**Small freestyle FPV quadcopter**

**Who and why**
- For pilots who fly by video goggles in gardens and parks and want a small craft for acrobatics.
- We make motors, frames and flight electronics for model aircraft, and want a complete craft built on our own lines.
- 20,000 a year. Middle of the market: cost matters, but flying comes first.
- We have the trade's usual machining, presswork, moulding, printing, sheet cutting, finishing, winding and electronics shops, and suppliers for the rest.

**Must fit**
- 2.5-inch (63.5 mm) propellers: 1.5 mm shaft, four M2 screws on a 5 mm circle. The pilot supplies them.
- Two single-cell packs, 3.8 V, 450 mAh, 60 x 18 x 7 mm, 13 g each, with PH 2.0 plugs.
- A 14 mm nano camera with M2 threads in its sides.
- A micro-USB plug with a 10.6 x 8.5 mm body.

**Targets**
- Motor diagonal: 115 mm.
- At most 50 g without propellers and packs.
- Thrust: 0.9 N from each propeller at full throttle.
- Packs stay put in a 5 g pull-out.
- At least 3 minutes' flying.
- Camera angle set by hand, from level to 50 degrees up.
- Analog 5.8 GHz video at 25 or 200 mW, including minutes of waiting on the ground.
- Settings changed over USB without packs or dismantling; USB must never run the motors.
- With propellers on and packs off, it fits a case pocket of 170 x 170 x 50 mm.

**Use and care**
- Dry weather, 0 to 40 C, dust and cut grass.
- Lens covered in the box and shielded in a crash.
- Crashes are normal. A broken frame must be changeable with hand tools and no soldering.

**Design reasoning**

I start with the weight in the air. At the 50 g limit, with 26 g of packs and about 5 g of propellers, the craft weighs 81 g, or 0.8 N. Four propellers at 0.9 N give 3.6 N, over four times that, which is enough for acrobatics. The packs at 5 g pull with 0.026 x 9.81 x 5 = 1.3 N. Those are the flight loads. Crash loads are larger and have no figure, so I have to report what the frame will bear.

**Fitting a body between four discs**

A square layout on a 115 mm diagonal puts the motors 81.3 mm apart and leaves 17.8 mm between the left and right discs. The camera mount and its plate need 22 mm near the blades' height. So I make the stance wider than it is long: 73.4 mm along and 88.6 mm across. The side gap becomes 25.1 mm, and 9.9 mm remains between front and rear discs. The packs go on top, one on the other and 18 mm wide. Side by side they would be 36 mm wide and overhang the propellers.

The frame is one flat plate with four arms. Bolted arms could be changed singly, but each needs an overlap and more screws, and that costs mass. Each arm is two struts meeting at the motor pad, which resist twisting better than one strut. The end strut is 4.6 mm wide and the plate 2 mm thick. If that strut carries everything, 1 N on a 35 mm lever over 4.6 x 2²/6 = 3.07 mm³ gives 11.4 MPa. Full thrust makes about 10 MPa. A 1.5 mm plate would see 1.8 times as much.

I choose phenolic laminate. It is cheap, insulates the boards lying close above it and doesn't screen the receiver's aerial. The price is strength: at about 130 MPa an arm breaks near 11 N. The outlines suit carbon and epoxy sheet too, which would take about five times that, so the same cutting programs can make a tougher frame. At 20,000 a year routing needs no tool for the outline, only small reliefs where a round cutter must leave room for a square tab.

A 1.5 mm top plate stands 15 mm above on four nylon standoffs. The packs' 1.3 N gives at most 18 N·mm on its 56 mm span. The weakest section crosses a lightening window, where about 8.5 mm of width is left: 18/3.2, under 6 MPa.

**Turning 2.5-inch propellers**

The two packs can go in parallel or in series. In parallel, 150 W would mean 40 A at 3.8 V; in series it is 20 A at 7.6 V, or 5 A a motor. I take series.

For 0.9 N through a 63.5 mm disc the ideal power is about 10 W, so I allow 20 W at the shaft. At an assumed 35,000 rpm that is 5.5 mN·m. A motor wound for 7000 rpm/V turns at 53,200 rpm unloaded on 7.6 V and gives 9.55/7000 = 1.36 mN·m/A, so 6.8 mN·m at 5 A. Its continuous rating is 5 mN·m, so full throttle is for bursts. Brushed motors would wear and gears would add parts, so I drive directly with a brushless outrunner: an 11 mm stator with nine teeth, and twelve magnets turning outside it.

At that no-load speed each magnet, about 0.03 g at 6 mm radius, pushes outward with some 5 N. In an outrunner it pushes into the steel yoke, whose 0.6 mm wall also carries the flux. The yoke is pressed on an aluminium cap, which keeps the top light and holds the propeller screws. The stator is nine stamped sheets of 0.35 mm electrical steel. Sheets of 0.2 mm would have a third of the eddy loss; I accept the extra heat for fewer sheets.

Two flanged 1.5 x 4 x 2 mm ball bearings sit in one reamed aluminium tube. The propeller's pull goes from cap to shaft, then through an E-clip and shim into the lower bearing. Cap and tube are turned so that their fits share an axis, then milled. The shaft is headed from wire, hardened and ground. Each rotor is balanced with putty.

**One board, and heat**

Flight controller, receiver and four 5 A motor bridges share one 49.6 x 34 mm board, hung in four silicone dampers to keep vibration from the gyro. The video transmitter is a second board 2 mm below it on two pin headers. One has three pins and the other two, set off the middle, so it can't go on turned round. The camera's socket is larger than the four motor sockets, so its plug enters none of them. Those four stay empty: the leads are soldered.

The 5 V converter gives 2 A against 0.12 for the camera, 0.7 for video and 0.15 for logic, 0.97 A in all. USB feeds only the logic, through a diode, and can't reach the motors. The upright USB socket lies beside the top plate's left edge, which is cut back to 6.4 mm from the middle. The plug's body starts at 6.75 mm, so as drawn it passes once the strap is slid back.

On the ground the video amplifier has no wash to cool it. A thermistor lets its processor turn the power down from 95 C. The main board also measures the packs' current and eases the throttle before the PH plugs overheat.

**Camera and aerial**

A moulded pod would need its own tool. Two 1.5 mm laminate cheeks, tabbed into both plates, hold the camera with one M2 screw a side, and the screws clamp its angle. The cheeks' shoulders stand 15.08 mm apart against 15 mm standoffs, so the frame grips them. Their backs are open for the motor leads. The lens reaches 11.35 mm from its pivot at worst, near 30 degrees of tilt. The cheeks' noses reach 12.1 mm ahead of the pivot and so lead it by 0.8 mm; 2 mm shorter, they would trail it by 1.2 mm. A soft LDPE cap snaps on the lens.

The video dipole stands on the tail of a cable tie closed round the frame's rail. The tail reaches just past the dipole's tip, as a short one would back only the lowest 4 mm. The leads' cloth tape binds the two; a shrunk sleeve would need heat at every change of plate. Motor leads lie on top of the end struts under one wrap of tape and bend down to their pads at 4 mm radius. The battery leads leave between the rear standoffs and end in two PH sockets, one on each face of a small board. The same board carries a 20 A chip fuse in the link between the packs, sized to bear the bursts; without it nothing would open on a short.

**Building and mending**

Motors are finished first, then screwed to the plate from below. Stack screws and spacers follow, then the boards with their dampers, and nuts. The motor leads are soldered and taped. Standoffs go on, the camera cage slides in from the front and drops into its slots, and the top plate closes it. Strap, aerial and lens cap come last.

To change a broken plate, take off the top plate and camera, unplug the aerial, cut tape and tie, and undo the motor screws and stack nuts. Boards and motors lift off still soldered together.

**Check against the brief**

- Diagonal: met, 115 mm.
- Mass: estimated at 45 g, to be weighed.
- Thrust: to be tested; 5.5 mN·m needed, 6.8 available in bursts.
- Packs at 5 g: the plate is met at under 6 MPa, against about 130; the strap's grip is to be tested.
- Flying time: to be tested. Three minutes allows a mean of 0.45 x 60/3 = 9 A.
- Camera angle: met, 0 to 57 degrees with the cap off; 40 with it on.
- Video: 25 and 200 mW provided. Waiting on the ground is to be tested at 25 mW; at 200 mW it isn't met, since 0.7 A at 5 V puts 3.5 W into a 22 x 18 mm board without wash, and power will drop when hot.
- USB: settings and power are met as drawn, but the plug's fit isn't shown. It has only about 0.2 mm at its body's front corner, and 0.1 mm of play in each of three screw holes can take 0.3 mm. The top plate's edge has to be cut back further.
- Case pocket: met, 137 x 152 x about 39 mm.
- Weather and dust: to be tested. The bearings have shields, but nothing seals the boards.
- Lens: covered in the box. In a crash met against a flat wall: once the propellers give way it meets the cheeks' noses first, which lead the lens by 12.1 - 11.35, about 0.8 mm, at the worst tilt. A thin branch can still reach the lens between them; that is missed until a guard joins the noses, which the model doesn't have. The noses may show in the picture, which is to be tested.
- Frame change: met, with hand tools, a new tie and fresh tape, and no soldering. A motor change does need an iron.
- Cost: not costed.

The weak spots stay open. The arms break near 11 N, about 14 times the craft's weight, so even an ordinary crash can cost a plate. Either the frame gets a stronger sheet, such as glass and epoxy, or the buyer agrees to plates as spares. The PH sockets are rated at 2 A and will carry up to 20 A in bursts and perhaps 9 A on average; the packs' plugs dictate them, so I have to ask whether packs with larger plugs are allowed. At full current the main board depends on the propellers' wash, yet it lies outside all four discs. There is no switch: pulling either pack opens the circuit.

Three tests hold up the release. Heating tests on worn plugs, and on the main board at 40 C, have to set the current at which the main board eases the throttle, which may cost thrust. A short across the battery leads has to open the fuse, with tired packs too.

Another change is still open, and the model below doesn't have it: the buyer has to say whether video may wait at 25 mW and rise to 200 mW on arming. Until then, waiting at 200 mW is missed.

design.py (build123d, millimetres) builds the pieces and their assembly, and ends with product, the parts list, where each made piece names the folder of its shop programs. Its other words: bodies: what moves as one, the first standing still; joins: how the copies of a body hold; joints: a tree, each at 0 in the pose drawn; holds_by: the pair that keeps a setting, or hand, or load; loose: taken away before the rest moves; flexible: thin and springy; cables: drawn only; order: each copy with the way it comes from, and how far; show: about six seconds of the product at work; in_place: wound, tied or threaded where it sits; carries: the load of its use; yearly: how many are made in a year; spec: the ratings, loads, sizes and flows of such a product; drives: what moves each axis; tools: tool points with their payload; balances: it walks, flies, swims or balances; tolerances: datums, sizes and fits that matter, by piece. Part 1 of 2:

FILE: design.py
"""It stands as it is sold: propellers and packs are the pilot's to fit. +x is forward, -y the right side."""

from itertools import pairwise
from math import acos, cos, radians, sin, sqrt, tan

from build123d import *


# ---------------------------------------------------------------- screws (M2 throughout)
M2, M2_PITCH, M2_CLEAR = 2.0, 0.4, 2.2
HEAD_D, HEAD_H, HEX_KEY = 3.5, 1.2, 1.3  # trade M2 button head, in the style of ISO 7380
PAN_D, PAN_H = 4.0, 1.6  # ISO 7045
MOTOR_SCREW_L, FRAME_SCREW_L, STACK_SCREW_L, CAMERA_SCREW_L = 3.5, 6, 12, 4  # the motor's screws end inside its foot, clear of the coils
HEX_AF, NUT_H, SPACER_H = 4.0, 1.6, 3.0

# ---------------------------------------------------------------- frame
DIAGONAL, MOTOR_X = 115, 36.7
MOTOR_Y = round(sqrt((DIAGONAL / 2) ** 2 - MOTOR_X**2), 1)
BOTTOM_T, TOP_T, CHEEK_T, STANDOFF_L, STANDOFF_THREAD = 2.0, 1.5, 1.5, 15, 6
BOTTOM_Z = HEAD_H  # it stands on its screw heads
DECK_Z = BOTTOM_Z + BOTTOM_T
TOP_Z = DECK_Z + STANDOFF_L
ROOF_Z = TOP_Z + TOP_T
FRONT_POST, REAR_POST = (25, 10.8), (-31, 8)
POSTS = [(x, side * y) for x, y in (FRONT_POST, REAR_POST) for side in (-1, 1)]
STRUT_AT, STRUT_ANGLE, STRUT_W = (31.8, 22), 24, 4.6  # end strut: a point on its middle, its angle to y
SIDE_STRUT = (9, 13)  # side strut at 45 degrees: where its two edges would cross x = 0
RAIL_ANGLE, RAIL_IN, RAIL_OUT = 49, 14.1, 17.5  # rail beside the board: its normal, its edges' distances from the centre
FLARE_X, FLARE_Y = 19.3, 18.6  # the front struts widen round their standoffs, from this y to this x on the rail
SHAFT_HOLE_D, SPINE = 4.0, 2.8
CHEEK_Y, SLOT_PLAY, RELIEF_R = 7.0, 0.05, 0.6
CHEEK_GRIP = 0.04  # each shoulder of a camera plate stands this far beyond the standoffs, so the frame clamps it
TOP_TAB, BOTTOM_TAB = (23.7, 28.5), (26.8, 28.8)
HORN_X, CHIN_X, BAY_X, JAW_Y = 35.5, 34.5, 31.5, CHEEK_Y + CHEEK_T + SLOT_PLAY
WAIST_X, WAIST_Y, USB_WAIST_Y, WAIST_NOTCH_R, WAIST_NOTCH_DEPTH = 4.6, 7.0, 6.4, 1.2, 0.8  # the left side passes a USB micro-B overmould, 10.6 x 8.5
USB_WAIST_X = -7.4
POCKET_DEPTH, POCKET_X, POCKET_TAPER = 0.6, (5.8, 24.8), 5.5
POCKET_HALF = 4.8  # at its wide end
CHEVRON_X, CHEVRON_PITCH, CHEVRON_W, CHEVRON_SWEEP = 20.8, 7.4, 2.4, 22

# ---------------------------------------------------------------- motor 1103 (z from the underside of its foot)
BOLT_CIRCLE, FOOT_H, LOBE_R, FOOT_R, FOOT_BLEND = 9, 2.0, 1.8, 3.6, 2.0  # three M2 on 9 mm
SEAT_D, TUBE_D, TUBE_TOP = 6.2, 5.2, 6.6
BEARING_BORE, BEARING_D, BEARING_W, FLANGE_D, FLANGE_W, INNER_RING_D = 1.5, 4.0, 2.0, 5.0, 0.6, 2.2  # F681XZZ
BALLS, BALL_D, BALL_CIRCLE = 7, 0.6, 2.5
BEARING_SEAT, RECESS_D, RECESS_H = 3.99, 5.3, 0.7  # a light press that leaves the bearings their play; the flanges take the thrust
STATOR_D, STATOR_Z, TEETH, GLUE = 11, 3.3, 9, 0.06
SHEET_T, SHEETS = 0.35, 9
BACK_IRON_R, TOOTH_W, SHOE_X, SLOT_MOUTH = 3.3, 1.1, 4.9, 0.8
KEY_AT, KEYWAY_D = 2.85, 1.0  # a half-round key lines the sheets up and clocks the stack on the tube
COAT_T = 0.1  # epoxy between iron and wire
STACK_H = SHEETS * SHEET_T
TURNS, TURN_PITCH = 6, 0.22  # turns of the outer layer, of sixteen on each tooth
BELL_D, YOKE_BORE, YOKE_Z, SEAM_Z, RIM_Z, BELL_TOP = 13.6, 12.4, 3.0, 7.0, 9.0, 10.3  # the yoke's wall carries the magnets' flux
SPIGOT_H, BELL_BORE, CEILING_Z = 0.6, 11.4, 8.3
SPIGOT_D, SPIGOT_LEAD, FINGER_H = YOKE_BORE + 0.02, 0.3, 0.8  # the yoke is pressed on; fingers on the spigot space the magnets
MAGNET_TOP = SEAM_Z - SPIGOT_H
SPOKES, SCALLOP_AT, SCALLOP_R, BELL_CHAMFER = 4, 7.7, 4.0, 0.4
WINDOW_CORNER, WINDOW_LEDGE = 0.55, 0.05
PROP_CIRCLE, PROP_SINK_D = 5, 2.3  # propeller seat: 1.5 mm shaft, M2 on 5 mm
POLES, AIR_GAP, MAGNET_W, MAGNET_H, POCKET_W = 12, 0.2, 2.45, 3.2, 2.5
MAGNET_T = (YOKE_BORE - STATOR_D) / 2 - AIR_GAP  # with its glue line
PUTTY_T, PUTTY_H, PUTTY_ARC = 0.4, 1.0, 20  # each finished rotor is balanced to G6.3, which sets the size and place of its dabs
SHAFT_D, SHAFT_TIP, SHAFT_END, SHAFT_CHAMFER, YOKE_EDGE = 1.49, 14.1, -1.4, 0.15, 0.12
COLLAR_D, HUB_BORE = 2.02, 2.0
COLLAR_Z, COLLAR_TOP = TUBE_TOP + FLANGE_W, BELL_TOP - 0.1
SHOULDER_D, SHOULDER_CONE = 2.8, 0.3  # the bell is pressed home on it; its cone meets only the bearing's inner ring
LOWER_BEARING_Z = RECESS_H - FLANGE_W
SHIM_T, END_PLAY = 0.2, 0.05
CLIP_D, CLIP_T, GROOVE_D, GROOVE_W = 3.2, 0.3, 1.2, 0.4  # DIN 6799 1.2
SHIM_Z = LOWER_BEARING_Z - END_PLAY - SHIM_T
MOTORS = {"rear right": (-1, -1, 32), "front right": (1, -1, 84), "front left": (1, 1, 24), "rear left": (-1, 1, 60)}  # sides, angle of the spokes

# ---------------------------------------------------------------- motor leads
LEAD_D, WRAP_T = 1.3, 0.25
SLEEVE_FROM, SLEEVE_TO, SLEEVE_ANGLE = 5.4, 13.4, 6
TAPE_W, TAPE_ALONG = 8.3, {1: 0, -1: -2.2}
LEAD_BEND = 4  # three diameters
LEAD_ROUTES = {1: [(1.9, (29.0, 9.4, 11.4), (25.0, 6.7, 12.5)), (2.2, (27.9, 9.3, 10.3), (25.8, 7.0, 11.0)), (3.6, (28.2, 9.3, 8.2), (25.6, 7.6, 9.9))],  # the run beyond the tape, then two corners
               -1: [(1.6, (-28.0, 8.5, 8.7), (-27.8, 5.6, 10.3)), (2.2, (-27.4, 10.4, 9.3), (-27.1, 7.1, 10.6)), (2.0, (-26.2, 10.9, 8.9), (-25.9, 8.6, 9.9))]}

# ---------------------------------------------------------------- boards (x, y from the main board's centre)
BOARD_X, BOARD_T = -1.3, 1.0
DAMPER_D, DAMPER_WAIST, DAMPER_BORE, DAMPER_LOW, DAMPER_HIGH = 5.0, 3.2, 2.1, 2.1, 1.3  # the waist is narrower than nut and spacer, so the board can't pass them
DAMPER_Z = DECK_Z + SPACER_H
BOARD_Z = DAMPER_Z + DAMPER_LOW
BOARD_TOP = BOARD_Z + BOARD_T
NUT_Z = BOARD_TOP + DAMPER_HIGH
WING_L, WING_W, BOARD_W, DIAMOND, NOTCH_MOUTH = 24.8, 8.4, 17, 19.3, 2.6  # half length, half widths, x + y on the slanted edges
MOUNT_X, MOUNT_Y = 21.5, 15.2
MOUNTS = [(0, -MOUNT_Y), (MOUNT_X, 0), (0, MOUNT_Y), (-MOUNT_X, 0)]
SOCKET_L, SOCKET_W, SOCKET_H, SOCKET_WALL, SOCKET_FLOOR, PIN_PITCH, PIN_W = 5.0, 2.9, 4.25, 0.4, 1.0, 1.0, 0.3  # JST SH, BM03B-SRSS-TB
SOCKET_TAIL, SOCKET_TAB_Y, SOCKET_TAB, SOCKET_METAL = 0.7, 0.75, (0.8, 1.6, 1.5), 0.2  # solder tails behind, a holding tab at each end
CAMERA_SOCKET_L, CAMERA_SOCKET_W, CAMERA_SOCKET_H, CAMERA_SOCKET_FLOOR = 5.5, 3.2, 4.2, 1.5  # Molex PicoBlade 53047-0310, a size up from the motors' sockets, so the camera's plug enters none of them
CAMERA_PITCH, CAMERA_ROW, CAMERA_LEG, CAMERA_HOLE, SOCKET_KEY_W = 1.25, -0.45, 2.3, 0.5, 2.6  # its pins stand off the middle and pass through the board
PLUG_TOP, PLUG_EAR_H, CAMERA_WIRE = 5.7, 1.0, 0.9  # Molex 51021-0300
MOTOR_SOCKET, CAMERA_SOCKET, PLUG_GRIP = (18.3, 5.15), (5.2, -11.25), 0.04
PHASE_PAD_X, PHASE_PAD_Y, PHASE_HOLE = 23.5, (3.4, 5.3, 7.2), 0.8
BATTERY_PADS, BATTERY_HOLE = [(6.2, 11.0), (8.7, 8.5)], 1.6  # plus, minus
CAPACITOR_D, CAPACITOR_L, CAPACITOR_AT, CAPACITOR_ANGLE, CAPACITOR_RISE = 5, 11, (-5.9, -11.4), 39, 3.7
CAPACITOR_PITCH, CAPACITOR_WIRE, CAPACITOR_REACH, CAPACITOR_HOLE = 2.0, 0.5, 12.9, 0.7
BEAD_L, BEAD_W, BEAD_H = 4, 2.2, 1.6  # adhesive under the middle of the can
AERIAL_PAD, LIGHT_PADS = (-3.6, -12.2), (-7.8, -9.9)
USB_AT, USB_LEGS, USB_SLOT = (0, 11.0), [(-2.8, 1.075, 1.2), (2.8, 1.075, 1.2), (0, -1.075, 1.6)], 0.5  # Molex 105133, upright micro-B
VIDEO_T, VIDEO_L, VIDEO_W, VIDEO_DIAMOND, VIDEO_GAP = 0.8, 11, 9, 16.5, 2.0
VIDEO_Z = BOARD_Z - VIDEO_GAP - VIDEO_T
HEADER_X, HEADER_W, HEADER_PITCH, HEADER_PIN, HEADER_HOLE = 8.4, 2.1, 1.27, 0.4, 0.65
HEADER_NETS = [("+5V", "GND", "CHANNEL"), ("GND", "VIDEO")]
HEADERS = [(HEADER_X, 0), (-HEADER_X, -HEADER_PITCH / 2)]  # three pins in front, two behind and off the middle: the video board goes on neither turned round nor turned over
COAX_AT, COAX_ANGLE, COAX_D, COAX_BEND = (7.4, -5.4), -64, 0.8, 2.5  # under the video board, over a vent of the frame
UFL_BASE, UFL_BASE_H, UFL_D, UFL_H, UFL_MATED, UFL_TAIL = 2.6, 0.35, 2.0, 1.25, 1.9, 2.4  # Hirose U.FL-R-SMT-1 and U.FL-LP(V)-040

# ---------------------------------------------------------------- battery lead
STRIP_L, STRIP_W, STRIP_T, BATTERY_WIRE = 14, 9.2, 1.0, 1.7
STRIP_PLACE = Location((-50.4, 1.2, 12.6), (142, 32, 138))
PH_L, PH_W, PH_H, PH_PITCH, PH_X = 6.0, 7.9, 5.5, 2.0, 7.3  # JST PH, S2B-PH-SM4-TB
STRIP_PADS, BATTERY_CORE = [(2.0, -2.1), (2.0, 2.1)], 1.0  # plus, minus
FUSE, FUSE_X = (3.2, 1.6, 0.6), 3.0  # 1206 chip, between the leads' ends
BATTERY_RISE, BATTERY_LIE, BATTERY_BEND = 4.2, 6.6, 3.6
BATTERY_ROUTES = [[(1.0, 4.6, 13.5), (-15, 1.2, 13.5), (-24, 0.4, 14.6), (-36, -1.0, 11.8), (-41.6, 2.9, 14.8)],
                  [(2.6, 2.4, 13.1), (-12, -0.8, 13), (-19, -1.3, 13.2), (-24.5, -2.2, 13.4), (-35, 0.2, 8.8), (-43.6, 3.6, 9.4)]]

# ---------------------------------------------------------------- camera (x along its axis, from the pivot)
PIVOT, TILT, TILT_RANGE = (35.4, 0, 10.9), 20, (0, 57)  # it meets the top plate at both ends; with the cap on, at 40
CAMERA_W, CAMERA_BACK, CAMERA_FRONT, CAMERA_THREAD = 14, -5.4, 1.8, 3.2  # 14 mm nano size
LOCK_RING, LOCK_RING_D, LENS_HEAD, LENS_D, BARREL_D = (2.9, 4.4), 10, (6.0, 9.9), 11.8, 8
CAMERA_TAILS = (-1.2, 0, 1.2)  # video, 5 V, ground
CAMERA_ROUTES = [[(-0.4, -9.1, 18.2), (-1.0, -0.4, 14.1), (9, 1.8, 15.4), (21.5, 1.5, 14.9)], [(2.5, -10.5, 19.2), (1.8, -4.5, 16.0), (10, 3.2, 16.2), (21.5, 3.3, 15.1)],
                 [(1.4, -10.3, 18.7), (0.1, -4.5, 16.3), (9.4, 5.3, 15.6), (21.5, 4.7, 15.6)]]
CAP_D, CAP_L, CAP_FLOOR, CAP_DRAFT, CAP_FILLET = 13.5, 5.2, 0.9, 1, 0.3
CAP_BEAD, CAP_FLANK, CAP_PLAY, LENS_BEVEL = 0.1, 15, 0.03, 0.8  # a ring in the cap's mouth springs behind the lens head; its shallow flank lets go by hand

# ---------------------------------------------------------------- strap (y, z in its own plane)
STRAP_PLACE = Location((-8.6, 0.4, 19), (0, -8, -5))
STRAP_W, STRAP_T = 10.5, 0.8
DIMPLES, DIMPLE_PITCH, DIMPLE_D, DIMPLE_DEPTH, DIMPLE_FROM = (5, 4), 2.0, 0.8, 0.2, 21.1  # across and along the lap; the first row's distance from the tape's end
BUCKLE_AT, BUCKLE_LEAN = (-6.3, 13.2), 14
BUCKLE_L, BUCKLE_H, BUCKLE_T, BUCKLE_SLOT, BUCKLE_CORNER, BUCKLE_EDGE = 17.4, 11, 2.8, (11.6, 3.2), 3.4, 1.0
BUCKLE_RIM, BUCKLE_RIM_T = 0.2, 0.8  # a band round its edge

# ---------------------------------------------------------------- video antenna on its cable tie
TIE_W, TIE_T, TIE_HEAD, TIE_HEAD_H, TIE_ALONG = 2.0, 0.8, 3.4, 2.8, 2.3
DIPOLE_FOOT, DIPOLE_WAY, DIPOLE_ARM, BALUN_D, RADIATOR_D = (8.6, -10.5, 12.4), (1.4, -2.1, 20.6), 12, 1.8, 0.8
TAIL_TURN, TAIL_GAP, TAIL_ALONG = 15, 1.4, (4, 24.5)  # the tail lies flat outside the antenna, between these distances up it, and ends past its tip
BINDING = [(5, BALUN_D), (12.3, BALUN_D), (13, RADIATOR_D), (23.5, RADIATOR_D)]  # the tape: distance up the antenna, diameter that it covers there

BASE = (Align.CENTER, Align.CENTER, Align.MIN)


# ================================================================ outlines
def rounded_line(corners, close=True):
    """Straights and arcs round corners (x, y, radius)."""
    points, ends = [Vector(c[0], c[1]) for c in corners], []
    with BuildLine() as path:
        for k, (p, corner) in enumerate(zip(points, corners)):
            if len(corner) < 3 or not corner[2]:
                ends.append((p, p))
                continue
            u, v = (points[k - 1] - p).normalized(), (points[(k + 1) % len(points)] - p).normalized()
            half = acos(u.dot(v)) / 2
            reach = corner[2] / tan(half)
            ends.append((p + u * reach, p + v * reach))
            ThreePointArc(ends[-1][0], p + (u + v).normalized() * corner[2] * (1 / sin(half) - 1), ends[-1][1])
        for (_, a), (b, _) in zip(ends, ends[1:] + ends[:close]):
            Line(a, b)
    return Wire(path.edges())


def rounded_face(corners):
    face = Face(rounded_line(corners))
    return face if face.normal_at().Z > 0 else -face


def alongside(corners, left):
    """The corners of a path that runs this far to the left of an open one."""
    points = [Vector(c[0], c[1]) for c in corners]
    normals = [(b - a).normalized().rotate(Axis.Z, 90) for a, b in zip(points, points[1:])]
    moved = []
    for p, corner, m, n in zip(points, corners, normals[:1] + normals, normals + normals[-1:]):
        q = p + (m + n) * (left / (1 + m.dot(n)))
        moved.append((q.X, q.Y, *[r - left * (1 if m.cross(n).Z > 0 else -1) for r in corner[2:]]))
    return moved


def flipped(corners, sx=1, sy=1):
    return [(sx * c[0], sy * c[1], *c[2:]) for c in corners][:: sx * sy]


def both_sides(half):
    """A whole outline from its left half."""
    return half + flipped([c for c in half if c[1]], sy=-1)


def strut_x(y, side):
    """The end strut's outer (1) or inner (-1) edge at y."""
    return STRUT_AT[0] + (y - STRUT_AT[1]) * tan(radians(STRUT_ANGLE)) + side * STRUT_W / 2 / cos(radians(STRUT_ANGLE))


def rail_y(x, edge):
    return (edge - x * cos(radians(RAIL_ANGLE))) / sin(radians(RAIL_ANGLE))


def tab_slot(x0, x1, open_end=False, round_back=False):
    """The slot for a camera plate's tab, with reliefs for the cutter at its square ends."""
    with BuildSketch() as slot:
        with Locations(((x0 + x1) / 2, 0)):
            Rectangle(x1 - x0 + 2 * SLOT_PLAY, CHEEK_T + 2 * SLOT_PLAY)
        with Locations(*[(x, 0) for x in (x0 - SLOT_PLAY + RELIEF_R, x1 + SLOT_PLAY - RELIEF_R)[round_back : 2 - open_end]]):
            SlotCenterToCenter(CHEEK_T + 2 * SLOT_PLAY, 2 * RELIEF_R, rotation=90)
        if round_back:
            with Locations((x0 - SLOT_PLAY, 0)):
                Circle(CHEEK_T / 2 + SLOT_PLAY)
    return slot.sketch


CHEEK_LINES = [(0, side * (CHEEK_Y + CHEEK_T / 2)) for side in (-1, 1)]
MOTOR_PLACES = [Location((sx * MOTOR_X, sy * MOTOR_Y, DECK_Z), (0, 0, sy * 90)) for sx, sy, _ in MOTORS.values()]
FOOT_HOLES = [Rot(Z=120 * k) * Pos(BOLT_CIRCLE / 2, 0) for k in range(3)]
MOTOR_BOLTS = [((place * hole).position.X, (place * hole).position.Y) for place in MOTOR_PLACES for hole in FOOT_HOLES]
STACK_BOLTS = [(BOARD_X + x, y) for x, y in MOUNTS]


# ================================================================ frame
def bottom_profile():
    arm = [(strut_x(38.3, 1), 38.3, 1.5), (44, 39.4, 2), (44.8, 43.5, 0.3), (40.6, 46.2, 6), (40, 51.5, 0.3), (35.3, 51.9, 4),
           (28.8, 28.8 + SIDE_STRUT[1], 15), (4.3, 4.3 + SIDE_STRUT[1], 4.5)]
    nose = [(BAY_X, CHEEK_Y + 0.2, 1), (CHIN_X, CHEEK_Y + 0.2), (CHIN_X, JAW_Y), (37.3, JAW_Y), (37.3, 11.1, 1.5), (strut_x(11.1, 1) + 0.6, 11.1, 3.6)]
    tail = [(-strut_x(11, 1), 11, 1.2), (-32.8, 10.6, 2), (-34, 6, 1), (-30.3, 3.6, 4)]
    window = [(7.7, 7.7 + SIDE_STRUT[0], 4), (21.5, rail_y(21.5, RAIL_OUT), 4.9), (strut_x(36.3, -1), 36.3, 1.5), (31, 31 + SIDE_STRUT[0], 1.8)]
    front_window = [window[0], (FLARE_X, rail_y(FLARE_X, RAIL_OUT), 4), (strut_x(FLARE_Y, -1), FLARE_Y, 4), *window[2:]]
    vents = [[(10, SPINE, 1), (17, SPINE, 1), (18.5, 4.2, 1), (22, 4.2, 0.8), (22, 6, 0.8), (14.6, rail_y(14.6, RAIL_IN), 1), (10, rail_y(10, RAIL_IN), 1)],
             [(0.5, SPINE, 1), (7.6, SPINE, 1), (7.6, 9.8, 1), (0.5, 11, 1)],
             [(-17, SPINE, 1), (-3, SPINE, 1), (-3, 11, 1), (-9.5, rail_y(9.5, RAIL_IN), 1), (-15.5, rail_y(15.5, RAIL_IN), 1)]]
    with BuildSketch() as profile:
        add(rounded_face(both_sides(nose + arm + [(0, 18.8, 0.3)] + flipped(arm, sx=-1) + tail)))
        for sy in (1, -1):
            add([rounded_face(flipped(front_window, 1, sy)), rounded_face(flipped(window, -1, sy))], mode=Mode.SUBTRACT)
            add([rounded_face(flipped(vent, 1, sy)) for vent in vents], mode=Mode.SUBTRACT)
        with Locations(*CHEEK_LINES):
            add(tab_slot(*BOTTOM_TAB, round_back=True), mode=Mode.SUBTRACT)
        with Locations(*[(CHIN_X + RELIEF_R, side * JAW_Y) for side in (-1, 1)]):
            Circle(RELIEF_R, mode=Mode.SUBTRACT)
    return profile.sketch


def make_bottom_plate():
    with BuildPart() as plate:
        extrude(bottom_profile(), amount=BOTTOM_T)
        with Locations(*[(*p, BOTTOM_T) for p in POSTS + MOTOR_BOLTS + STACK_BOLTS]):
            Hole(M2_CLEAR / 2)
        with Locations(*[(p.position.X, p.position.Y, BOTTOM_T) for p in MOTOR_PLACES]):
            Hole(SHAFT_HOLE_D / 2)
    return plate.part


def pocket_half(x):
    return POCKET_HALF - (POCKET_X[1] - x) * tan(radians(POCKET_TAPER))


def chevron(back, front, tip_r=0.8):
    """A V between two apexes on the middle line; its arms end on the pocket's sides."""
    sweep, taper = tan(radians(CHEVRON_SWEEP)), tan(radians(POCKET_TAPER))
    arm = lambda x: (x + sweep * (y := pocket_half(x) / (1 - sweep * taper)), y, tip_r)
    return rounded_face(both_sides([(front, 0, 0.5), arm(front), arm(back), (back, 0, 1)]))


def top_pocket():
    return chevron(CHEVRON_X - 2 * CHEVRON_PITCH, CHEVRON_X + CHEVRON_W)


def top_profile():
    flank = [(15, 9.7, 30), (8.4, 8.8, 6), (WAIST_X, WAIST_Y, 6)]
    usb_flank = [*flank[:2], (WAIST_X, USB_WAIST_Y, 6), (USB_WAIST_X, USB_WAIST_Y, 4), (-11, 9.1, 4), *flipped(flank[:1], sx=-1)]
    front = [(33.2, 3.3, 3.2), (37.8, 5.8, 1), (37.8, 11, 1.6), (29, 11.6, 20), (FRONT_POST[0], 13.2, 3), (20, 10.6, 20)]
    rear = [(-32.7, 10.7, 2), (-34.2, 5.4, 0.6), (-30.3, 3.5, 4)]
    with BuildSketch() as profile:
        add(rounded_face(front + usb_flank + rear + flipped(front + flank + flipped(flank, sx=-1) + rear, sy=-1)))
        with Locations((0, USB_WAIST_Y - WAIST_NOTCH_DEPTH + WAIST_NOTCH_R)):
            Circle(WAIST_NOTCH_R, mode=Mode.SUBTRACT)
        with Locations(*CHEEK_LINES):
            add(tab_slot(*TOP_TAB), mode=Mode.SUBTRACT)
            add(tab_slot(HORN_X, HORN_X + 4, open_end=True), mode=Mode.SUBTRACT)
        for k in range(3):
            window = chevron(CHEVRON_X - k * CHEVRON_PITCH, CHEVRON_X - k * CHEVRON_PITCH + CHEVRON_W)
            add([window, window.rotate(Axis.Z, 180)], mode=Mode.SUBTRACT)
    return profile.sketch


def make_top_plate():
    with BuildPart() as plate:
        extrude(top_profile(), amount=TOP_T)
        with BuildSketch(Plane.XY.offset(TOP_T)):
            with PolarLocations(0, 2):
                add(top_pocket())
        extrude(amount=-POCKET_DEPTH, mode=Mode.SUBTRACT)
        with Locations(*[(*p, TOP_T) for p in POSTS]):
            Hole(M2_CLEAR / 2)
    return plate.part


def cheek_profile():
    """Drawn in the craft's x and z; the nose leads the lens at every tilt."""
    chin, horn, low, high = CHIN_X + SLOT_PLAY, HORN_X, DECK_Z - CHEEK_GRIP, TOP_Z + CHEEK_GRIP
    outline = [(BOTTOM_TAB[0], BOTTOM_Z + 0.2), (BOTTOM_TAB[1], BOTTOM_Z + 0.2), (BOTTOM_TAB[1], low), (chin, low), (chin, 1.7, 0.4), (40.2, 1.8, 4.5), (46.4, 8, 14),
               (47.7, 15.4, 2), (41.5, 20, 9), (37.2, 21.9, 2), (horn, 20.1, 1), (horn, high), (TOP_TAB[1], high), (TOP_TAB[1], ROOF_Z), (TOP_TAB[0], ROOF_Z),
               (TOP_TAB[0], 15, 1), (29.6, 13.6, 1.8), (29.6, 5.6, 1.5), (BOTTOM_TAB[0], 5.6, 0.8)]
    upper = [(38, 17.4, 1), (40.4, 16.8, 1.5), (42.3, 14.2, 1.2), (41.6, 12.5, 0.9), (39.3, 12.5, 1), (38.3, 14.6, 2)]
    with BuildSketch() as profile:
        add(rounded_face(outline))
        add(rounded_face(upper), mode=Mode.SUBTRACT)
        with Locations((38, 6.9)):
            SlotOverall(3.5, 2.4, rotation=35, mode=Mode.SUBTRACT)
        with Locations((BOTTOM_TAB[1] + RELIEF_R, low), (chin - RELIEF_R, low), (horn - RELIEF_R, high), (TOP_TAB[1] + RELIEF_R, high)):
            Circle(RELIEF_R, mode=Mode.SUBTRACT)
    return profile.sketch


def make_camera_plate():
    with BuildPart() as plate:
        extrude(cheek_profile(), amount=CHEEK_T)
        with Locations((PIVOT[0], PIVOT[2], CHEEK_T)):
            Hole(M2_CLEAR / 2)
    return plate.part


def make_button_screw(length):
    with BuildPart() as screw:
        with BuildSketch(Plane.XZ):
            with BuildLine():
                Polyline((0.95, HEAD_H), (0, HEAD_H), (0, -length), (0.8, -length), (M2 / 2, 0.2 - length), (M2 / 2, 0), (HEAD_D / 2, 0), (HEAD_D / 2, 0.25))
                RadiusArc((HEAD_D / 2, 0.25), (0.95, HEAD_H), -1.6)
            make_face()
        revolve(axis=Axis.Z)
        with BuildSketch(Plane.XY.offset(HEAD_H)):
            RegularPolygon(HEX_KEY / 2, 6, major_radius=False)
        extrude(amount=-0.8, mode=Mode.SUBTRACT)
    return screw.part


def make_pan_screw():
    """ISO 7045, cross recess."""
    with BuildPart() as screw:
        Cylinder(PAN_D / 2, PAN_H, align=BASE)
        fillet(screw.edges().group_by(Axis.Z)[-1], 0.9)
        with Locations((0, 0, -CAMERA_SCREW_L)):
            Cylinder(M2 / 2, CAMERA_SCREW_L, align=BASE)
        with Locations((0, 0, PAN_H)), PolarLocations(0, 2, angular_range=180):
            Box(2, 0.5, 1.8, mode=Mode.SUBTRACT)
    return screw.part


def make_hexagon(height, thread_depth=None):
    """A nut or spacer, or a standoff with a thread in each end."""
    with BuildPart() as hexagon:
        with BuildSketch():
            RegularPolygon(HEX_AF / 2, 6, major_radius=False)
        extrude(amount=height)
        with Locations(Plane.XY.offset(height), Plane(z_dir=(0, 0, -1), origin=(0, 0, 0))):
            Hole(M2 / 2, thread_depth or height)
    return hexagon.part


# ================================================================ motor
def foot_profile():
    with BuildSketch() as foot:
        Circle(FOOT_R)
        with PolarLocations(BOLT_CIRCLE / 4, len(FOOT_HOLES)):
            SlotCenterToCenter(BOLT_CIRCLE / 2, 2 * LOBE_R)
        fillet([v for v in foot.vertices() if abs(Vector(v).length - FOOT_R) < 0.01 and abs(min(abs((h.inverse() * Pos(v)).position.Y) for h in FOOT_HOLES) - LOBE_R) < 0.01], FOOT_BLEND)
    return foot.sketch


def make_motor_base():
    with BuildPart() as base:
        extrude(foot_profile(), amount=FOOT_H)
        Cylinder(SEAT_D / 2, STATOR_Z, align=BASE)
        Cylinder(TUBE_D / 2, TUBE_TOP, align=BASE)
        chamfer(base.edges().group_by(Axis.Z)[-1], 0.15)
        with Locations((KEY_AT, 0, STATOR_Z)):
            Cylinder(KEYWAY_D / 2, TUBE_TOP, align=BASE, mode=Mode.SUBTRACT)
        with Locations(Plane(z_dir=(0, 0, -1), origin=(0, 0, 0))):
            CounterBoreHole(BEARING_SEAT / 2, RECESS_D / 2, RECESS_H)
        with Locations((0, 0, FOOT_H)), Locations(*FOOT_HOLES):
            Hole(M2 / 2, FOOT_H)
    return base.part


def stator_slot(coat=0.0):
    """One slot, about the x axis, out through the rim: corners (x, y, radius)."""
    tooth = lambda along, across: tuple(Vector(along, -across).rotate(Axis.Z, 180 / TEETH))[:2]
    half, mouth, flank, shoe, corner = radians(180 / TEETH), SLOT_MOUTH / 2 - coat, TOOTH_W / 2 + coat, SHOE_X - coat, 0.15 - coat
    lip = (shoe - mouth * sin(half)) / cos(half)
    return both_sides([(STATOR_D / 2 + 0.3, mouth), (lip, mouth), (*tooth(shoe, flank), corner), (*tooth(BACK_IRON_R + coat, flank), corner)])


def stator_profile(bore, coat=0.0):
    with BuildSketch() as profile:
        Circle(STATOR_D / 2)
        Circle(bore / 2, mode=Mode.SUBTRACT)
        with PolarLocations(0, TEETH, start_angle=180 / TEETH):
            add(rounded_face(stator_slot(coat)), mode=Mode.SUBTRACT)
    return profile.sketch


def make_lamination():
    with BuildPart() as sheet:
        with BuildSketch():
            add(stator_profile(TUBE_D + GLUE))
            with Locations((KEY_AT, 0)):
                Circle((KEYWAY_D - GLUE) / 2)
        extrude(amount=SHEET_T)
    return sheet.part


def make_stator_coat():
    """Epoxy on both ends of the bonded stack and in its slots; bore, seat and rim are masked."""
    with BuildPart() as coat:
        with BuildSketch(Plane.XY.offset(-COAT_T)):
            add(stator_profile(SEAT_D + COAT_T, COAT_T))
        extrude(amount=STACK_H + 2 * COAT_T)
        extrude(stator_profile(TUBE_D), amount=STACK_H, mode=Mode.SUBTRACT)
    return coat.part


def make_winding():
    """Nine coils and the ring of wire that links them; z = 0 is the middle of the stack."""
    first, flank = BACK_IRON_R + COAT_T + 0.07, TOOTH_W / 2 + COAT_T
    tops = [(first + k * TURN_PITCH, flank + 2 * TURN_PITCH + 0.05 * k) for k in range(TURNS + 1)]
    with BuildPart() as coil:
        with BuildSketch() as section:
            with BuildLine():
                Polyline(tops[-1], (tops[-1][0], flank), (first, flank), tops[0])
                for a, b in zip(tops, tops[1:]):
                    SagittaArc(a, b, 0.07)
            make_face()
        with BuildSketch(Plane.YZ.offset(first), mode=Mode.PRIVATE) as round_tooth:
            RectangleRounded(2 * flank, STACK_H + 2 * COAT_T + 0.24, 0.12)
        sweep(section.sketch, path=round_tooth.sketch.face().outer_wire())
    with BuildPart() as winding:
        with PolarLocations(0, TEETH):
            add(coil.part)
        with Locations((0, 0, -STACK_H / 2 - 0.5)):
            Cylinder(first + 0.2, 0.25, align=BASE)
            Cylinder(first - 0.2, 0.25, align=BASE, mode=Mode.SUBTRACT)
    return winding.part


def bell_window():
    with BuildSketch() as window:
        Circle(BELL_BORE / 2 - WINDOW_LEDGE)
        with Locations((SCALLOP_AT, 0)):
            Circle(SCALLOP_R - WINDOW_LEDGE, mode=Mode.INTERSECT)
        fillet([v for v in window.vertices() if abs(v.Y) > 1], WINDOW_CORNER)
    return window.sketch


def make_bell_cap():
    r, spigot, mouth = BELL_D / 2, SPIGOT_D / 2, MAGNET_TOP - FINGER_H
    with BuildPart() as cap:
        with BuildSketch(Plane.XZ):
            Polygon((HUB_BORE / 2, CEILING_Z), (BELL_BORE / 2, CEILING_Z), (BELL_BORE / 2, mouth), (spigot - SPIGOT_LEAD, mouth), (spigot, mouth + SPIGOT_LEAD),
                    (spigot, SEAM_Z), (r, SEAM_Z), (r, BELL_TOP - BELL_CHAMFER), (r - BELL_CHAMFER, BELL_TOP), (HUB_BORE / 2 + 0.15, BELL_TOP), (HUB_BORE / 2, BELL_TOP - 0.15), align=None)
        revolve(axis=Axis.Z)
        with Locations((0, 0, mouth)), PolarLocations(spigot, POLES):
            Box(POCKET_W, POCKET_W, FINGER_H, align=BASE, mode=Mode.SUBTRACT)
        with Locations((0, 0, RIM_Z)), PolarLocations(SCALLOP_AT, SPOKES, start_angle=180 / SPOKES):
            Cylinder(SCALLOP_R, BELL_TOP, align=BASE, mode=Mode.SUBTRACT)
        with BuildSketch(Plane.XY.offset(RIM_Z)):
            with PolarLocations(0, SPOKES, start_angle=180 / SPOKES):
                add(bell_window())
        extrude(amount=CEILING_Z - RIM_Z, mode=Mode.SUBTRACT)
        with Locations((0, 0, BELL_TOP)), PolarLocations(PROP_CIRCLE / 2, SPOKES):
            CounterSinkHole(M2 / 2, PROP_SINK_D / 2, counter_sink_angle=90)
    return cap.part


def make_ring(outer, inner, height, edge=0.0):
    with BuildPart() as ring:
        Cylinder(outer / 2, height, align=BASE)
        if edge:
            chamfer(ring.edges().filter_by(GeomType.CIRCLE), edge)
        Cylinder(inner / 2, height, align=BASE, mode=Mode.SUBTRACT)
    return ring.part


def make_yoke():
    return make_ring(BELL_D, YOKE_BORE, SEAM_Z - YOKE_Z, YOKE_EDGE)


def make_magnet():
    with BuildPart() as magnet:
        with BuildSketch():
            Circle(YOKE_BORE / 2 - 0.02)
            Circle(STATOR_D / 2 + AIR_GAP, mode=Mode.SUBTRACT)
            Rectangle(YOKE_BORE, MAGNET_W, align=(Align.MIN, Align.CENTER), mode=Mode.INTERSECT)
        extrude(amount=MAGNET_H)
    return magnet.part


def make_putty():
    """A dab in the corner of the bell, under a spoke."""
    with BuildPart() as dab:
        with BuildSketch(Plane.XZ.rotated((0, 0, -PUTTY_ARC / 2))):
            with Locations((BELL_BORE / 2, CEILING_Z)):
                Rectangle(PUTTY_T, PUTTY_H, align=Align.MAX)
        revolve(axis=Axis.Z, revolution_arc=PUTTY_ARC)
    return dab.part


def make_shaft():
    with BuildPart() as shaft:
        with Locations((0, 0, SHAFT_END)):
            Cylinder(SHAFT_D / 2, SHAFT_TIP - SHAFT_END, align=BASE)
        with Locations((0, 0, COLLAR_Z)):
            Cylinder(COLLAR_D / 2, COLLAR_TOP - COLLAR_Z, align=BASE)
            Cone(INNER_RING_D / 2, SHOULDER_D / 2, SHOULDER_CONE, align=BASE)
        with Locations((0, 0, COLLAR_Z + SHOULDER_CONE)):
            Cylinder(SHOULDER_D / 2, CEILING_Z - COLLAR_Z - SHOULDER_CONE, align=BASE)
        rims = shaft.edges().filter_by(GeomType.CIRCLE).group_by(Axis.Z)
        chamfer([rims[0][0], rims[-1][0], rims[-2].sort_by(SortBy.RADIUS)[-1]], SHAFT_CHAMFER)
        with Locations((0, 0, SHIM_Z - GROOVE_W)):
            add(make_ring(COLLAR_D, GROOVE_D, GROOVE_W), mode=Mode.SUBTRACT)
    return shaft.part


def make_bearing_outer():
    """With its shields and balls; the flange is at z = 0."""
    with BuildPart() as ring:
        Cylinder(BEARING_D / 2, BEARING_W, align=BASE)
        Cylinder(FLANGE_D / 2, FLANGE_W, align=BASE)
        with Locations(Plane.XY.offset(BEARING_W), Plane(z_dir=(0, 0, -1), origin=(0, 0, 0))):
            CounterBoreHole(INNER_RING_D / 2 + 0.03, BEARING_D / 2 - 0.3, 0.1)
        with Locations((0, 0, BEARING_W / 2)), PolarLocations(BALL_CIRCLE / 2, BALLS, start_angle=25):
            Sphere(BALL_D / 2)
    return ring.part


def make_bearing_inner():
    with BuildPart() as ring:
        add(make_ring(INNER_RING_D, BEARING_BORE, BEARING_W))
        with Locations((0, 0, BEARING_W / 2)):
            Torus(BALL_CIRCLE / 2, BALL_D / 2 + 0.01, mode=Mode.SUBTRACT)
    return ring.part


def make_shim():
    return make_ring(INNER_RING_D + 0.2, BEARING_BORE + 0.05, SHIM_T)


def make_clip():
    with BuildPart() as clip:
        with BuildSketch():
            Circle(CLIP_D / 2)
            Circle(GROOVE_D / 2, mode=Mode.SUBTRACT)
            Polygon((0, -0.5), (0.6, -0.5), (2, -1.1), (2, 1.1), (0.6, 0.5), (0, 0.5), align=None, mode=Mode.SUBTRACT)
        extrude(amount=CLIP_T)
    return clip.part


def make_lead_sleeve():
    """Heat-shrink on three leads side by side, along x."""
    with BuildPart() as sleeve:
        with BuildSketch(Plane.YZ):
            SlotOverall(3 * LEAD_D + 2 * WRAP_T + 0.4, LEAD_D + 2 * WRAP_T + 0.1)
            SlotOverall(3 * LEAD_D + 0.1, LEAD_D + 0.05, mode=Mode.SUBTRACT)
        extrude(amount=SLEEVE_TO - SLEEVE_FROM)
    return sleeve.part


def make_tape():
    """One wrap round the strut and its leads, along x; z = 0 is the strut's top."""
    inside = [(STRUT_W / 2, -BOTTOM_T), (STRUT_W / 2, 0), (1.5 * LEAD_D + 0.1, LEAD_D + 0.05, 0.7)]
    inside += flipped(inside, sx=-1)
    with BuildPart() as tape:
        with BuildSketch(Plane.YZ):
            add(rounded_face(inside))
            offset(amount=WRAP_T)
            add(rounded_face(inside), mode=Mode.SUBTRACT)
        extrude(amount=TAPE_W / 2, both=True)
    return tape.part


# ================================================================ boards
PHASE_PADS = {name: [(sx * PHASE_PAD_X, sy * y) for y in PHASE_PAD_Y] for name, (sx, sy, _) in MOTORS.items()}
HEADER_PINS = [[(x, y + (k - (len(nets) - 1) / 2) * HEADER_PITCH) for k in range(len(nets))] for (x, y), nets in zip(HEADERS, HEADER_NETS)]
CAMERA_SOCKET_PLACE = Location(CAMERA_SOCKET, 45)
CAMERA_PINS = [(k * CAMERA_PITCH, CAMERA_ROW) for k in (1, 0, -1)]  # video, 5 V, ground
CAMERA_PADS = [tuple((CAMERA_SOCKET_PLACE * Pos(*pin)).position)[:2] for pin in CAMERA_PINS]
CAPACITOR_PLACE = Location((*CAPACITOR_AT, 0), (0, 0, CAPACITOR_ANGLE))
CAPACITOR_PADS = [tuple((CAPACITOR_PLACE * Pos(CAPACITOR_REACH, side * CAPACITOR_PITCH / 2)).position)[:2] for side in (1, -1)]


def main_board_profile():
    corner = [(WING_L, WING_W, 0.3), (DIAMOND - WING_W, WING_W, 0.6), (DIAMOND - BOARD_W, BOARD_W)]
    with BuildSketch() as profile:
        add(rounded_face(both_sides(corner + flipped(corner, sx=-1))))
        for k, mount in enumerate(MOUNTS):
            with Locations(Location(mount, 90 * (k - 1))):
                Circle(DAMPER_WAIST / 2, mode=Mode.SUBTRACT)
                Rectangle(6, NOTCH_MOUTH, align=(Align.MIN, Align.CENTER), mode=Mode.SUBTRACT)
    return profile.sketch


def make_board(profile, thickness, holes, slots=()):
    with BuildPart() as board:
        with BuildSketch():
            add(profile)
            for x, y, length in slots:
                with Locations(USB_AT), Locations((x, y)):
                    SlotOverall(length, USB_SLOT, mode=Mode.SUBTRACT)
        extrude(amount=thickness)
        for d, places in holes:
            with Locations(*[(*p, thickness) for p in places]):
                Hole(d / 2)
    return board.part


def make_main_board():
    return make_board(main_board_profile(), BOARD_T, [(PHASE_HOLE, sum(PHASE_PADS.values(), [])), (BATTERY_HOLE, BATTERY_PADS), (CAPACITOR_HOLE, CAPACITOR_PADS), (CAMERA_HOLE, CAMERA_PADS), (HEADER_HOLE, sum(HEADER_PINS, []))], USB_LEGS)


def video_board_profile():
    corner = [(VIDEO_L, VIDEO_DIAMOND - VIDEO_L, 1), (VIDEO_DIAMOND - VIDEO_W, VIDEO_W, 1)]
    return rounded_face(both_sides(corner + flipped(corner, sx=-1)))


def make_video_board():
    return make_board(video_board_profile(), VIDEO_T, [(HEADER_HOLE, sum(HEADER_PINS, []))])


def lead_board_profile():
    return rounded_face(both_sides([(STRIP_L, STRIP_W / 2, 0.5), (0, STRIP_W / 2, 0.5)]))


def make_lead_board():
    return make_board(lead_board_profile(), STRIP_T, [(BATTERY_HOLE, STRIP_PADS)])


def make_damper():
    height = DAMPER_LOW + BOARD_T + DAMPER_HIGH
    with BuildPart() as damper:
        Cylinder(DAMPER_D / 2, height, align=BASE)
        fillet(damper.edges().filter_by(GeomType.CIRCLE), 0.5)
        with Locations((0, 0, DAMPER_LOW)):
            add(make_ring(DAMPER_D + 1, DAMPER_WAIST, BOARD_T), mode=Mode.SUBTRACT)
        with Locations((0, 0, height)):
            Hole(DAMPER_BORE / 2)
    return damper.part


def make_socket():
    """Upright, three pins along x, with a keyway in one long wall."""
    with BuildPart() as socket:
        Box(SOCKET_L, SOCKET_W, SOCKET_H, align=BASE)
        with Locations((0, 0, SOCKET_FLOOR)):
            Box(SOCKET_L - 2 * SOCKET_WALL, SOCKET_W - 2 * SOCKET_WALL, SOCKET_H, align=BASE, mode=Mode.SUBTRACT)
            with Locations((0, -SOCKET_W / 2, 1.6)):
                Box(SOCKET_KEY_W, 2 * SOCKET_WALL + 0.2, SOCKET_H, align=BASE, mode=Mode.SUBTRACT)
            with GridLocations(PIN_PITCH, 1, 3, 1):
                Box(PIN_W, PIN_W, 2.2, align=BASE)
        with Locations((0, -SOCKET_W / 2)), GridLocations(PIN_PITCH, 1, 3, 1):
            Box(PIN_W, 2 * SOCKET_TAIL, SOCKET_METAL, align=BASE)
        with Locations((0, SOCKET_TAB_Y)), GridLocations(SOCKET_L + 2 * SOCKET_METAL - SOCKET_TAB[0], 1, 2, 1):
            Box(*SOCKET_TAB[:2], SOCKET_METAL, align=BASE)
        with Locations((0, SOCKET_TAB_Y)), GridLocations(SOCKET_L, 1, 2, 1):
            Box(SOCKET_METAL, SOCKET_TAB[0], SOCKET_TAB[2], align=BASE)
    return socket.part

def make_camera_socket():
    """Upright, three pins along x, with a keyway in the long wall behind them."""
    with BuildPart() as socket:
        Box(CAMERA_SOCKET_L, CAMERA_SOCKET_W, CAMERA_SOCKET_H, align=BASE)
        with Locations((0, 0, CAMERA_SOCKET_FLOOR)):
            Box(CAMERA_SOCKET_L - 2 * SOCKET_WALL, CAMERA_SOCKET_W - 2 * SOCKET_WALL, CAMERA_SOCKET_H, align=BASE, mode=Mode.SUBTRACT)
            with Locations((0, CAMERA_SOCKET_W / 2)):
                Box(SOCKET_KEY_W, 2 * SOCKET_WALL + 0.2, CAMERA_SOCKET_H, align=BASE, mode=Mode.SUBTRACT)
        with Locations(*[(*pin, -CAMERA_LEG) for pin in CAMERA_PINS]):
            Box(PIN_W, PIN_W, CAMERA_LEG + CAMERA_SOCKET_FLOOR + 2.2, align=BASE)
    return socket.part


def make_camera_plug():
    height, width = PLUG_TOP - CAMERA_SOCKET_FLOOR, CAMERA_SOCKET_W - 2 * SOCKET_WALL
    with BuildPart() as plug:
        Box(CAMERA_SOCKET_L - 2 * SOCKET_WALL + PLUG_GRIP, width, height, align=BASE)
        with Locations((0, width / 2)):
            Box(SOCKET_KEY_W - 0.2, 2 * SOCKET_WALL, height, align=BASE)
        with Locations((0, 0, height - PLUG_EAR_H)):
            Box(CAMERA_SOCKET_L, width, PLUG_EAR_H, align=BASE)
            with Locations(*CAMERA_PINS):
                Box(CAMERA_WIRE, CAMERA_WIRE, PLUG_EAR_H, align=BASE, mode=Mode.SUBTRACT)
        with Locations(*CAMERA_PINS):
            Box(PIN_W, PIN_W, 2.4, align=BASE, mode=Mode.SUBTRACT)
    return plug.part


def make_header(pins):
    """A row of pins at 1.27 mm along y, in a spacer between two boards."""
    with BuildPart() as header:
        Box(HEADER_W, pins * HEADER_PITCH, VIDEO_GAP, align=BASE)
        with Locations((0, 0, -VIDEO_T - 0.4)), GridLocations(1, HEADER_PITCH, 1, pins):
            Box(HEADER_PIN, HEADER_PIN, VIDEO_T + VIDEO_GAP + BOARD_T + 0.8, align=BASE)
    return header.part


def make_capacitor():
    """It lies along x, its two legs bent down through the board; z = 0 is the board's top."""
    with BuildPart() as capacitor:
        with BuildSketch(Plane.XZ):
            add(rounded_face([(0, CAPACITOR_RISE), (CAPACITOR_L, CAPACITOR_RISE)] + [(x, CAPACITOR_RISE + CAPACITOR_D / 2 - dip, r) for x, dip, r in
                             [(CAPACITOR_L, 0, 0.4), (9.8, 0, 0.3), (9.3, 0.35, 0.3), (8.8, 0, 0.3), (0, 0, 0.4)]]))
        revolve(axis=Axis((0, 0, CAPACITOR_RISE), (1, 0, 0)))
        for y in (CAPACITOR_PITCH / 2, -CAPACITOR_PITCH / 2):
            with BuildLine() as leg:
                FilletPolyline((CAPACITOR_L - 0.5, y, CAPACITOR_RISE), (CAPACITOR_REACH, y, CAPACITOR_RISE), (CAPACITOR_REACH, y, -BOARD_T - 0.5), radius=1)
            with BuildSketch(Plane(leg.line @ 0, z_dir=(1, 0, 0))):
                Circle(CAPACITOR_WIRE / 2)
            sweep(path=leg.line)
    return capacitor.part


def make_bead():
    """Between the board and the capacitor's can."""
    with BuildPart() as bead:
        with BuildSketch(), Locations((CAPACITOR_L / 2, 0)):
            SlotOverall(BEAD_L, BEAD_W)
        extrude(amount=BEAD_H)
        with Locations((CAPACITOR_L / 2, 0, CAPACITOR_RISE)):
            Cylinder(CAPACITOR_D / 2, CAPACITOR_L, rotation=(0, 90, 0), mode=Mode.SUBTRACT)
    return bead.part


def make_antenna_socket():
    with BuildPart() as socket:
        Box(UFL_BASE, UFL_BASE, UFL_BASE_H, align=BASE)
        with Locations((0, 0, UFL_BASE_H)):
            add(make_ring(UFL_D, UFL_D - 0.4, UFL_H - UFL_BASE_H, 0.1))
        Cylinder(0.25, UFL_H - 0.2, align=BASE)
    return socket.part


def make_antenna_plug():
    """As it sits on its socket; the lead leaves along x."""
    with BuildPart() as plug:
        with Locations((0, 0, UFL_BASE_H)):
            Cylinder(UFL_D / 2 + 0.2, UFL_MATED - UFL_BASE_H, align=BASE)
        with Locations((0, 0, UFL_MATED)):
            Box(UFL_TAIL, COAX_D + 0.4, COAX_D + 0.4, align=(Align.MIN, Align.CENTER, Align.MAX))
        Cylinder((UFL_D - PLUG_GRIP) / 2, UFL_H + 0.1, align=BASE, mode=Mode.SUBTRACT)
    return plug.part


def make_battery_socket():
    """JST PH header, side entry; it opens toward +x."""
    with BuildPart() as socket:
        Box(PH_L, PH_W, PH_H, align=(Align.MIN, Align.CENTER, Align.MIN))
        with Locations((PH_L, 0, 0.7)):
            Box(2 * (PH_L - 1.4), PH_W - 3, PH_H - 1.3, align=BASE, mode=Mode.SUBTRACT)
        with Locations((PH_L, 0, PH_H - 1)):
            Box(6, 1.2, 1, align=BASE, mode=Mode.SUBTRACT)
        with Locations((0, 0, 2.6)), GridLocations(1, PH_W, 1, 2):
            Box(2 * PH_L - 2, 1.4, PH_H, align=BASE, mode=Mode.SUBTRACT)
        with GridLocations(1, PH_PITCH, 1, 2):
            with Locations((2.6, 0, 2.2)):
                Box(4, 0.5, 0.5)
            with Locations((-1, 0, 0)):
                Box(2.2, 0.5, 0.5, align=BASE)
    return socket.part


def make_fuse():
    with BuildPart() as fuse:
        Box(*FUSE, align=BASE)
    return fuse.part


def make_battery_wire(pole):
    """From its hole in the main board, under the top plate and out at the rear, to its hole in the strip."""
    foot = Vector(BOARD_X + BATTERY_PADS[pole][0], BATTERY_PADS[pole][1], BOARD_TOP)
    end = STRIP_PLACE * Pos(STRIP_PADS[pole][0] + BATTERY_CORE / 2 + 0.1, STRIP_PADS[pole][1], (STRIP_T + BATTERY_WIRE) / 2)
    with BuildPart() as wire:
        with BuildLine() as way:
            FilletPolyline(foot, foot + (0, 0, BATTERY_RISE), *BATTERY_ROUTES[pole], (end * Pos(X=-BATTERY_LIE)).position, end.position, radius=BATTERY_BEND)
        with BuildSketch(Plane(foot)):
            Circle(BATTERY_WIRE / 2)
        sweep(path=way.wire())
        with Locations(foot - (0, 0, BOARD_T + 0.4)):
            Cylinder(BATTERY_CORE / 2, BOARD_T + 0.4, align=BASE)
        with Locations(STRIP_PLACE * Pos(*STRIP_PADS[pole], -STRIP_T / 2 - 0.4)):
            Cylinder(BATTERY_CORE / 2, STRIP_T + 0.4 + BATTERY_WIRE / 2, align=BASE)
    return wire.part


def make_plug_sleeve():
    """Clear heat-shrink from the leads' ends over both sockets; z = 0 is the middle of the strip."""
    tall = STRIP_T + 2 * PH_H + 0.1
    rows = [(-3.2, 6.0, 1.8, 1.35), (0, STRIP_W + 0.4, 3.2, 0.8), (4, STRIP_W + 0.4, 4.4, 0.5), (PH_X - 0.2, STRIP_W + 0.1, tall, 0), (PH_X + PH_L - 1.1, STRIP_W + 0.1, tall, 0)]  # x, width, height, rise
    with BuildPart() as sleeve:
        for wall, mode in ((WRAP_T, Mode.ADD), (0, Mode.SUBTRACT)):
            for x, wide, high, rise in rows:
                with BuildSketch(Plane.YZ.offset(x)), Locations((0, rise)):
                    RectangleRounded(wide + 2 * wall, high + 2 * wall, 0.6 + wall)
            loft(ruled=True, mode=mode)
    return sleeve.part


# ================================================================ camera
def make_camera():
    with BuildPart() as camera:
        with BuildSketch(Plane.YZ.offset(CAMERA_BACK)):
            RectangleRounded(CAMERA_W, CAMERA_W, 1.2)
        extrude(amount=CAMERA_FRONT - CAMERA_BACK)
        chamfer(camera.faces().filter_by(Axis.X).edges(), 0.9)
        with BuildSketch():
            Polygon((0, 0), (LENS_HEAD[1] - 0.4, 0), (LENS_HEAD[1] - 0.6, 3), (LENS_HEAD[1], 4.6), (LENS_HEAD[1], LENS_D / 2 - 0.35), (LENS_HEAD[1] - 0.35, LENS_D / 2), (LENS_HEAD[0] + LENS_BEVEL, LENS_D / 2), (LENS_HEAD[0], LENS_D / 2 - LENS_BEVEL),
                    (LENS_HEAD[0], BARREL_D / 2), (LOCK_RING[0], BARREL_D / 2), (LOCK_RING[0], LOCK_RING_D / 2 - 0.2), (CAMERA_FRONT, LOCK_RING_D / 2 + 0.8), (0, LOCK_RING_D / 2 + 0.8), align=None)
        revolve(axis=Axis.X)
        with BuildSketch(Plane.YZ.offset(LOCK_RING[0])):
            Circle(LOCK_RING_D / 2)
            with PolarLocations(LOCK_RING_D / 2 + 0.1, 36):
                Circle(0.3, mode=Mode.SUBTRACT)
        extrude(amount=LOCK_RING[1] - LOCK_RING[0])
        with Locations(*[Plane((0, side * CAMERA_W / 2, 0), z_dir=(0, side, 0)) for side in (-1, 1)]):
            Hole(M2 / 2, CAMERA_THREAD)
    return camera.part


def make_lens_cap():
    """Its mouth is at z = 0."""
    lean = tan(radians(CAP_DRAFT))
    bore, crest, deep = LENS_D / 2 + CAP_PLAY, LENS_D / 2 - CAP_BEAD, CAP_L - CAP_FLOOR
    bevel = deep - (LENS_HEAD[1] - LENS_HEAD[0] - LENS_BEVEL)
    widest = bore + lean * (deep - bevel)
    flank = [(r, bevel + (r - LENS_D / 2) / tan(radians(CAP_FLANK))) for r in (widest, crest)]
    with BuildPart() as cap:
        with BuildSketch(Plane.XZ):
            add(rounded_face([(0, deep), (bore, deep, CAP_FILLET), *flank, (crest, 0.6), (bore + 0.1, 0),
                              (CAP_D / 2, 0), (CAP_D / 2 - lean * CAP_L, CAP_L, 0.4), (0, CAP_L)]))
        revolve(axis=Axis.Z)
    return cap.part


# ================================================================ strap
def make_buckle():
    with BuildPart() as buckle:
        with BuildSketch():
            RectangleRounded(BUCKLE_L - 2 * BUCKLE_RIM, BUCKLE_H - 2 * BUCKLE_RIM, BUCKLE_CORNER - BUCKLE_RIM)
            RectangleRounded(*BUCKLE_SLOT, 0.5, mode=Mode.SUBTRACT)
        extrude(amount=BUCKLE_T / 2, both=True)
        fillet(buckle.faces().filter_by(Axis.Z).edges(), BUCKLE_EDGE)
        with BuildPart() as rim:
            with BuildSketch():
                RectangleRounded(BUCKLE_L, BUCKLE_H, BUCKLE_CORNER)
                offset(amount=-BUCKLE_EDGE, mode=Mode.SUBTRACT)
            extrude(amount=BUCKLE_RIM_T / 2 + 2 * BUCKLE_RIM, both=True)
            chamfer([edge for face in rim.faces().filter_by(Axis.Z) for edge in face.outer_wire().edges()], 2 * BUCKLE_RIM)
    return buckle.part


def strap_path():
    """The strap's middle line: sewn round the buckle's lower bar, under the top plate, through the buckle and back over itself."""
    at = lambda n, h, *r: (*tuple(Vector(n, h).rotate(Axis.Z, -BUCKLE_LEAN) + Vector(BUCKLE_AT))[:2], *r)
    face, slot, bar, r = (BUCKLE_T + STRAP_T) / 2, (BUCKLE_SLOT[1] - STRAP_T) / 2, (BUCKLE_H + STRAP_T) / 2, BUCKLE_EDGE + STRAP_T / 2
    return [at(STRAP_T + 0.4 - face, -11.2), at(STRAP_T + 0.05 - face, -8, r), at(face, -bar + 0.2, r), at(face, -slot, r), at(-face, -slot, r), at(-face, -7.8, 6),
            (-11.3, -2.9, 1.2), (8.0, -2.0, 1.5), (14.2, 6.6, 4.5), (6, 11.8, 12), at(4, slot, 6), at(-face, slot, r), at(-face, bar + 1.0, 3), (2, 16.6, 10), (15.25, 6.6, 5), (11.75, 1.75)]


def make_strap():
    middle = Plane.YZ * rounded_line(strap_path(), close=False)
    with BuildPart() as strap:
        with BuildSketch(Plane.YZ):
            add(rounded_face(alongside(strap_path(), STRAP_T / 2) + alongside(strap_path(), -STRAP_T / 2)[::-1]))
        extrude(amount=STRAP_W / 2, both=True)
        for row in range(DIMPLES[1]):
            along = (DIMPLE_FROM + row * DIMPLE_PITCH) / middle.length
            outward = (middle % along).rotate(Axis.X, -90)
            with Locations(Plane(middle @ along + outward * STRAP_T / 2, (1, 0, 0), outward)), GridLocations(DIMPLE_PITCH, 1, DIMPLES[0], 1):
                Cylinder(DIMPLE_D / 2, 2 * DIMPLE_DEPTH, mode=Mode.SUBTRACT)
    return strap.part


# ================================================================ video antenna
TIE_PLACE = Location((0, 0, 0), (0, 0, -RAIL_ANGLE)) * Pos(0, TIE_ALONG, 0)  # x across the rail
TAIL_FOOT = (TIE_PLACE * Pos(RAIL_OUT + 0.4, 0, DECK_Z + TIE_HEAD_H - 0.2)).position


def up_antenna(along):
    """A level plane at this distance up the antenna; the tie's tail lies on its -y side."""
    return Plane(origin=Vector(DIPOLE_FOOT) + Vector(DIPOLE_WAY).normalized() * along).rotated((0, 0, TAIL_TURN))


def tie_tail():
    sections = [(Plane(origin=TAIL_FOOT).rotated((0, 0, 90 - RAIL_ANGLE)), 0), *[(up_antenna(along), -TAIL_GAP) for along in TAIL_ALONG]]
    with BuildPart() as tail:
        for plane, y in sections:
            with BuildSketch(plane), Locations((0, y)):
                Rectangle(TIE_W - 0.2, TIE_T)
        loft(ruled=True)
    return tail.part


def make_cable_tie():
    """Closed round the rail; its tail is the antenna's mast."""
    plane = Plane(TIE_PLACE * Plane.XZ.location)
    with BuildPart() as tie:
        with BuildSketch(plane):
            with Locations(((RAIL_IN + RAIL_OUT) / 2, BOTTOM_Z + BOTTOM_T / 2)):
                RectangleRounded(RAIL_OUT - RAIL_IN + 2 * TIE_T, BOTTOM_T + 2 * TIE_T, TIE_T)
                Rectangle(RAIL_OUT - RAIL_IN, BOTTOM_T, mode=Mode.SUBTRACT)
        extrude(amount=TIE_W / 2, both=True)
        with BuildSketch(TIE_PLACE * Pos(RAIL_OUT + 0.2, 0, DECK_Z)):
            RectangleRounded(TIE_HEAD, TIE_HEAD, 0.5)
        extrude(amount=TIE_HEAD_H)
        add(tie_tail())
    return tie.part
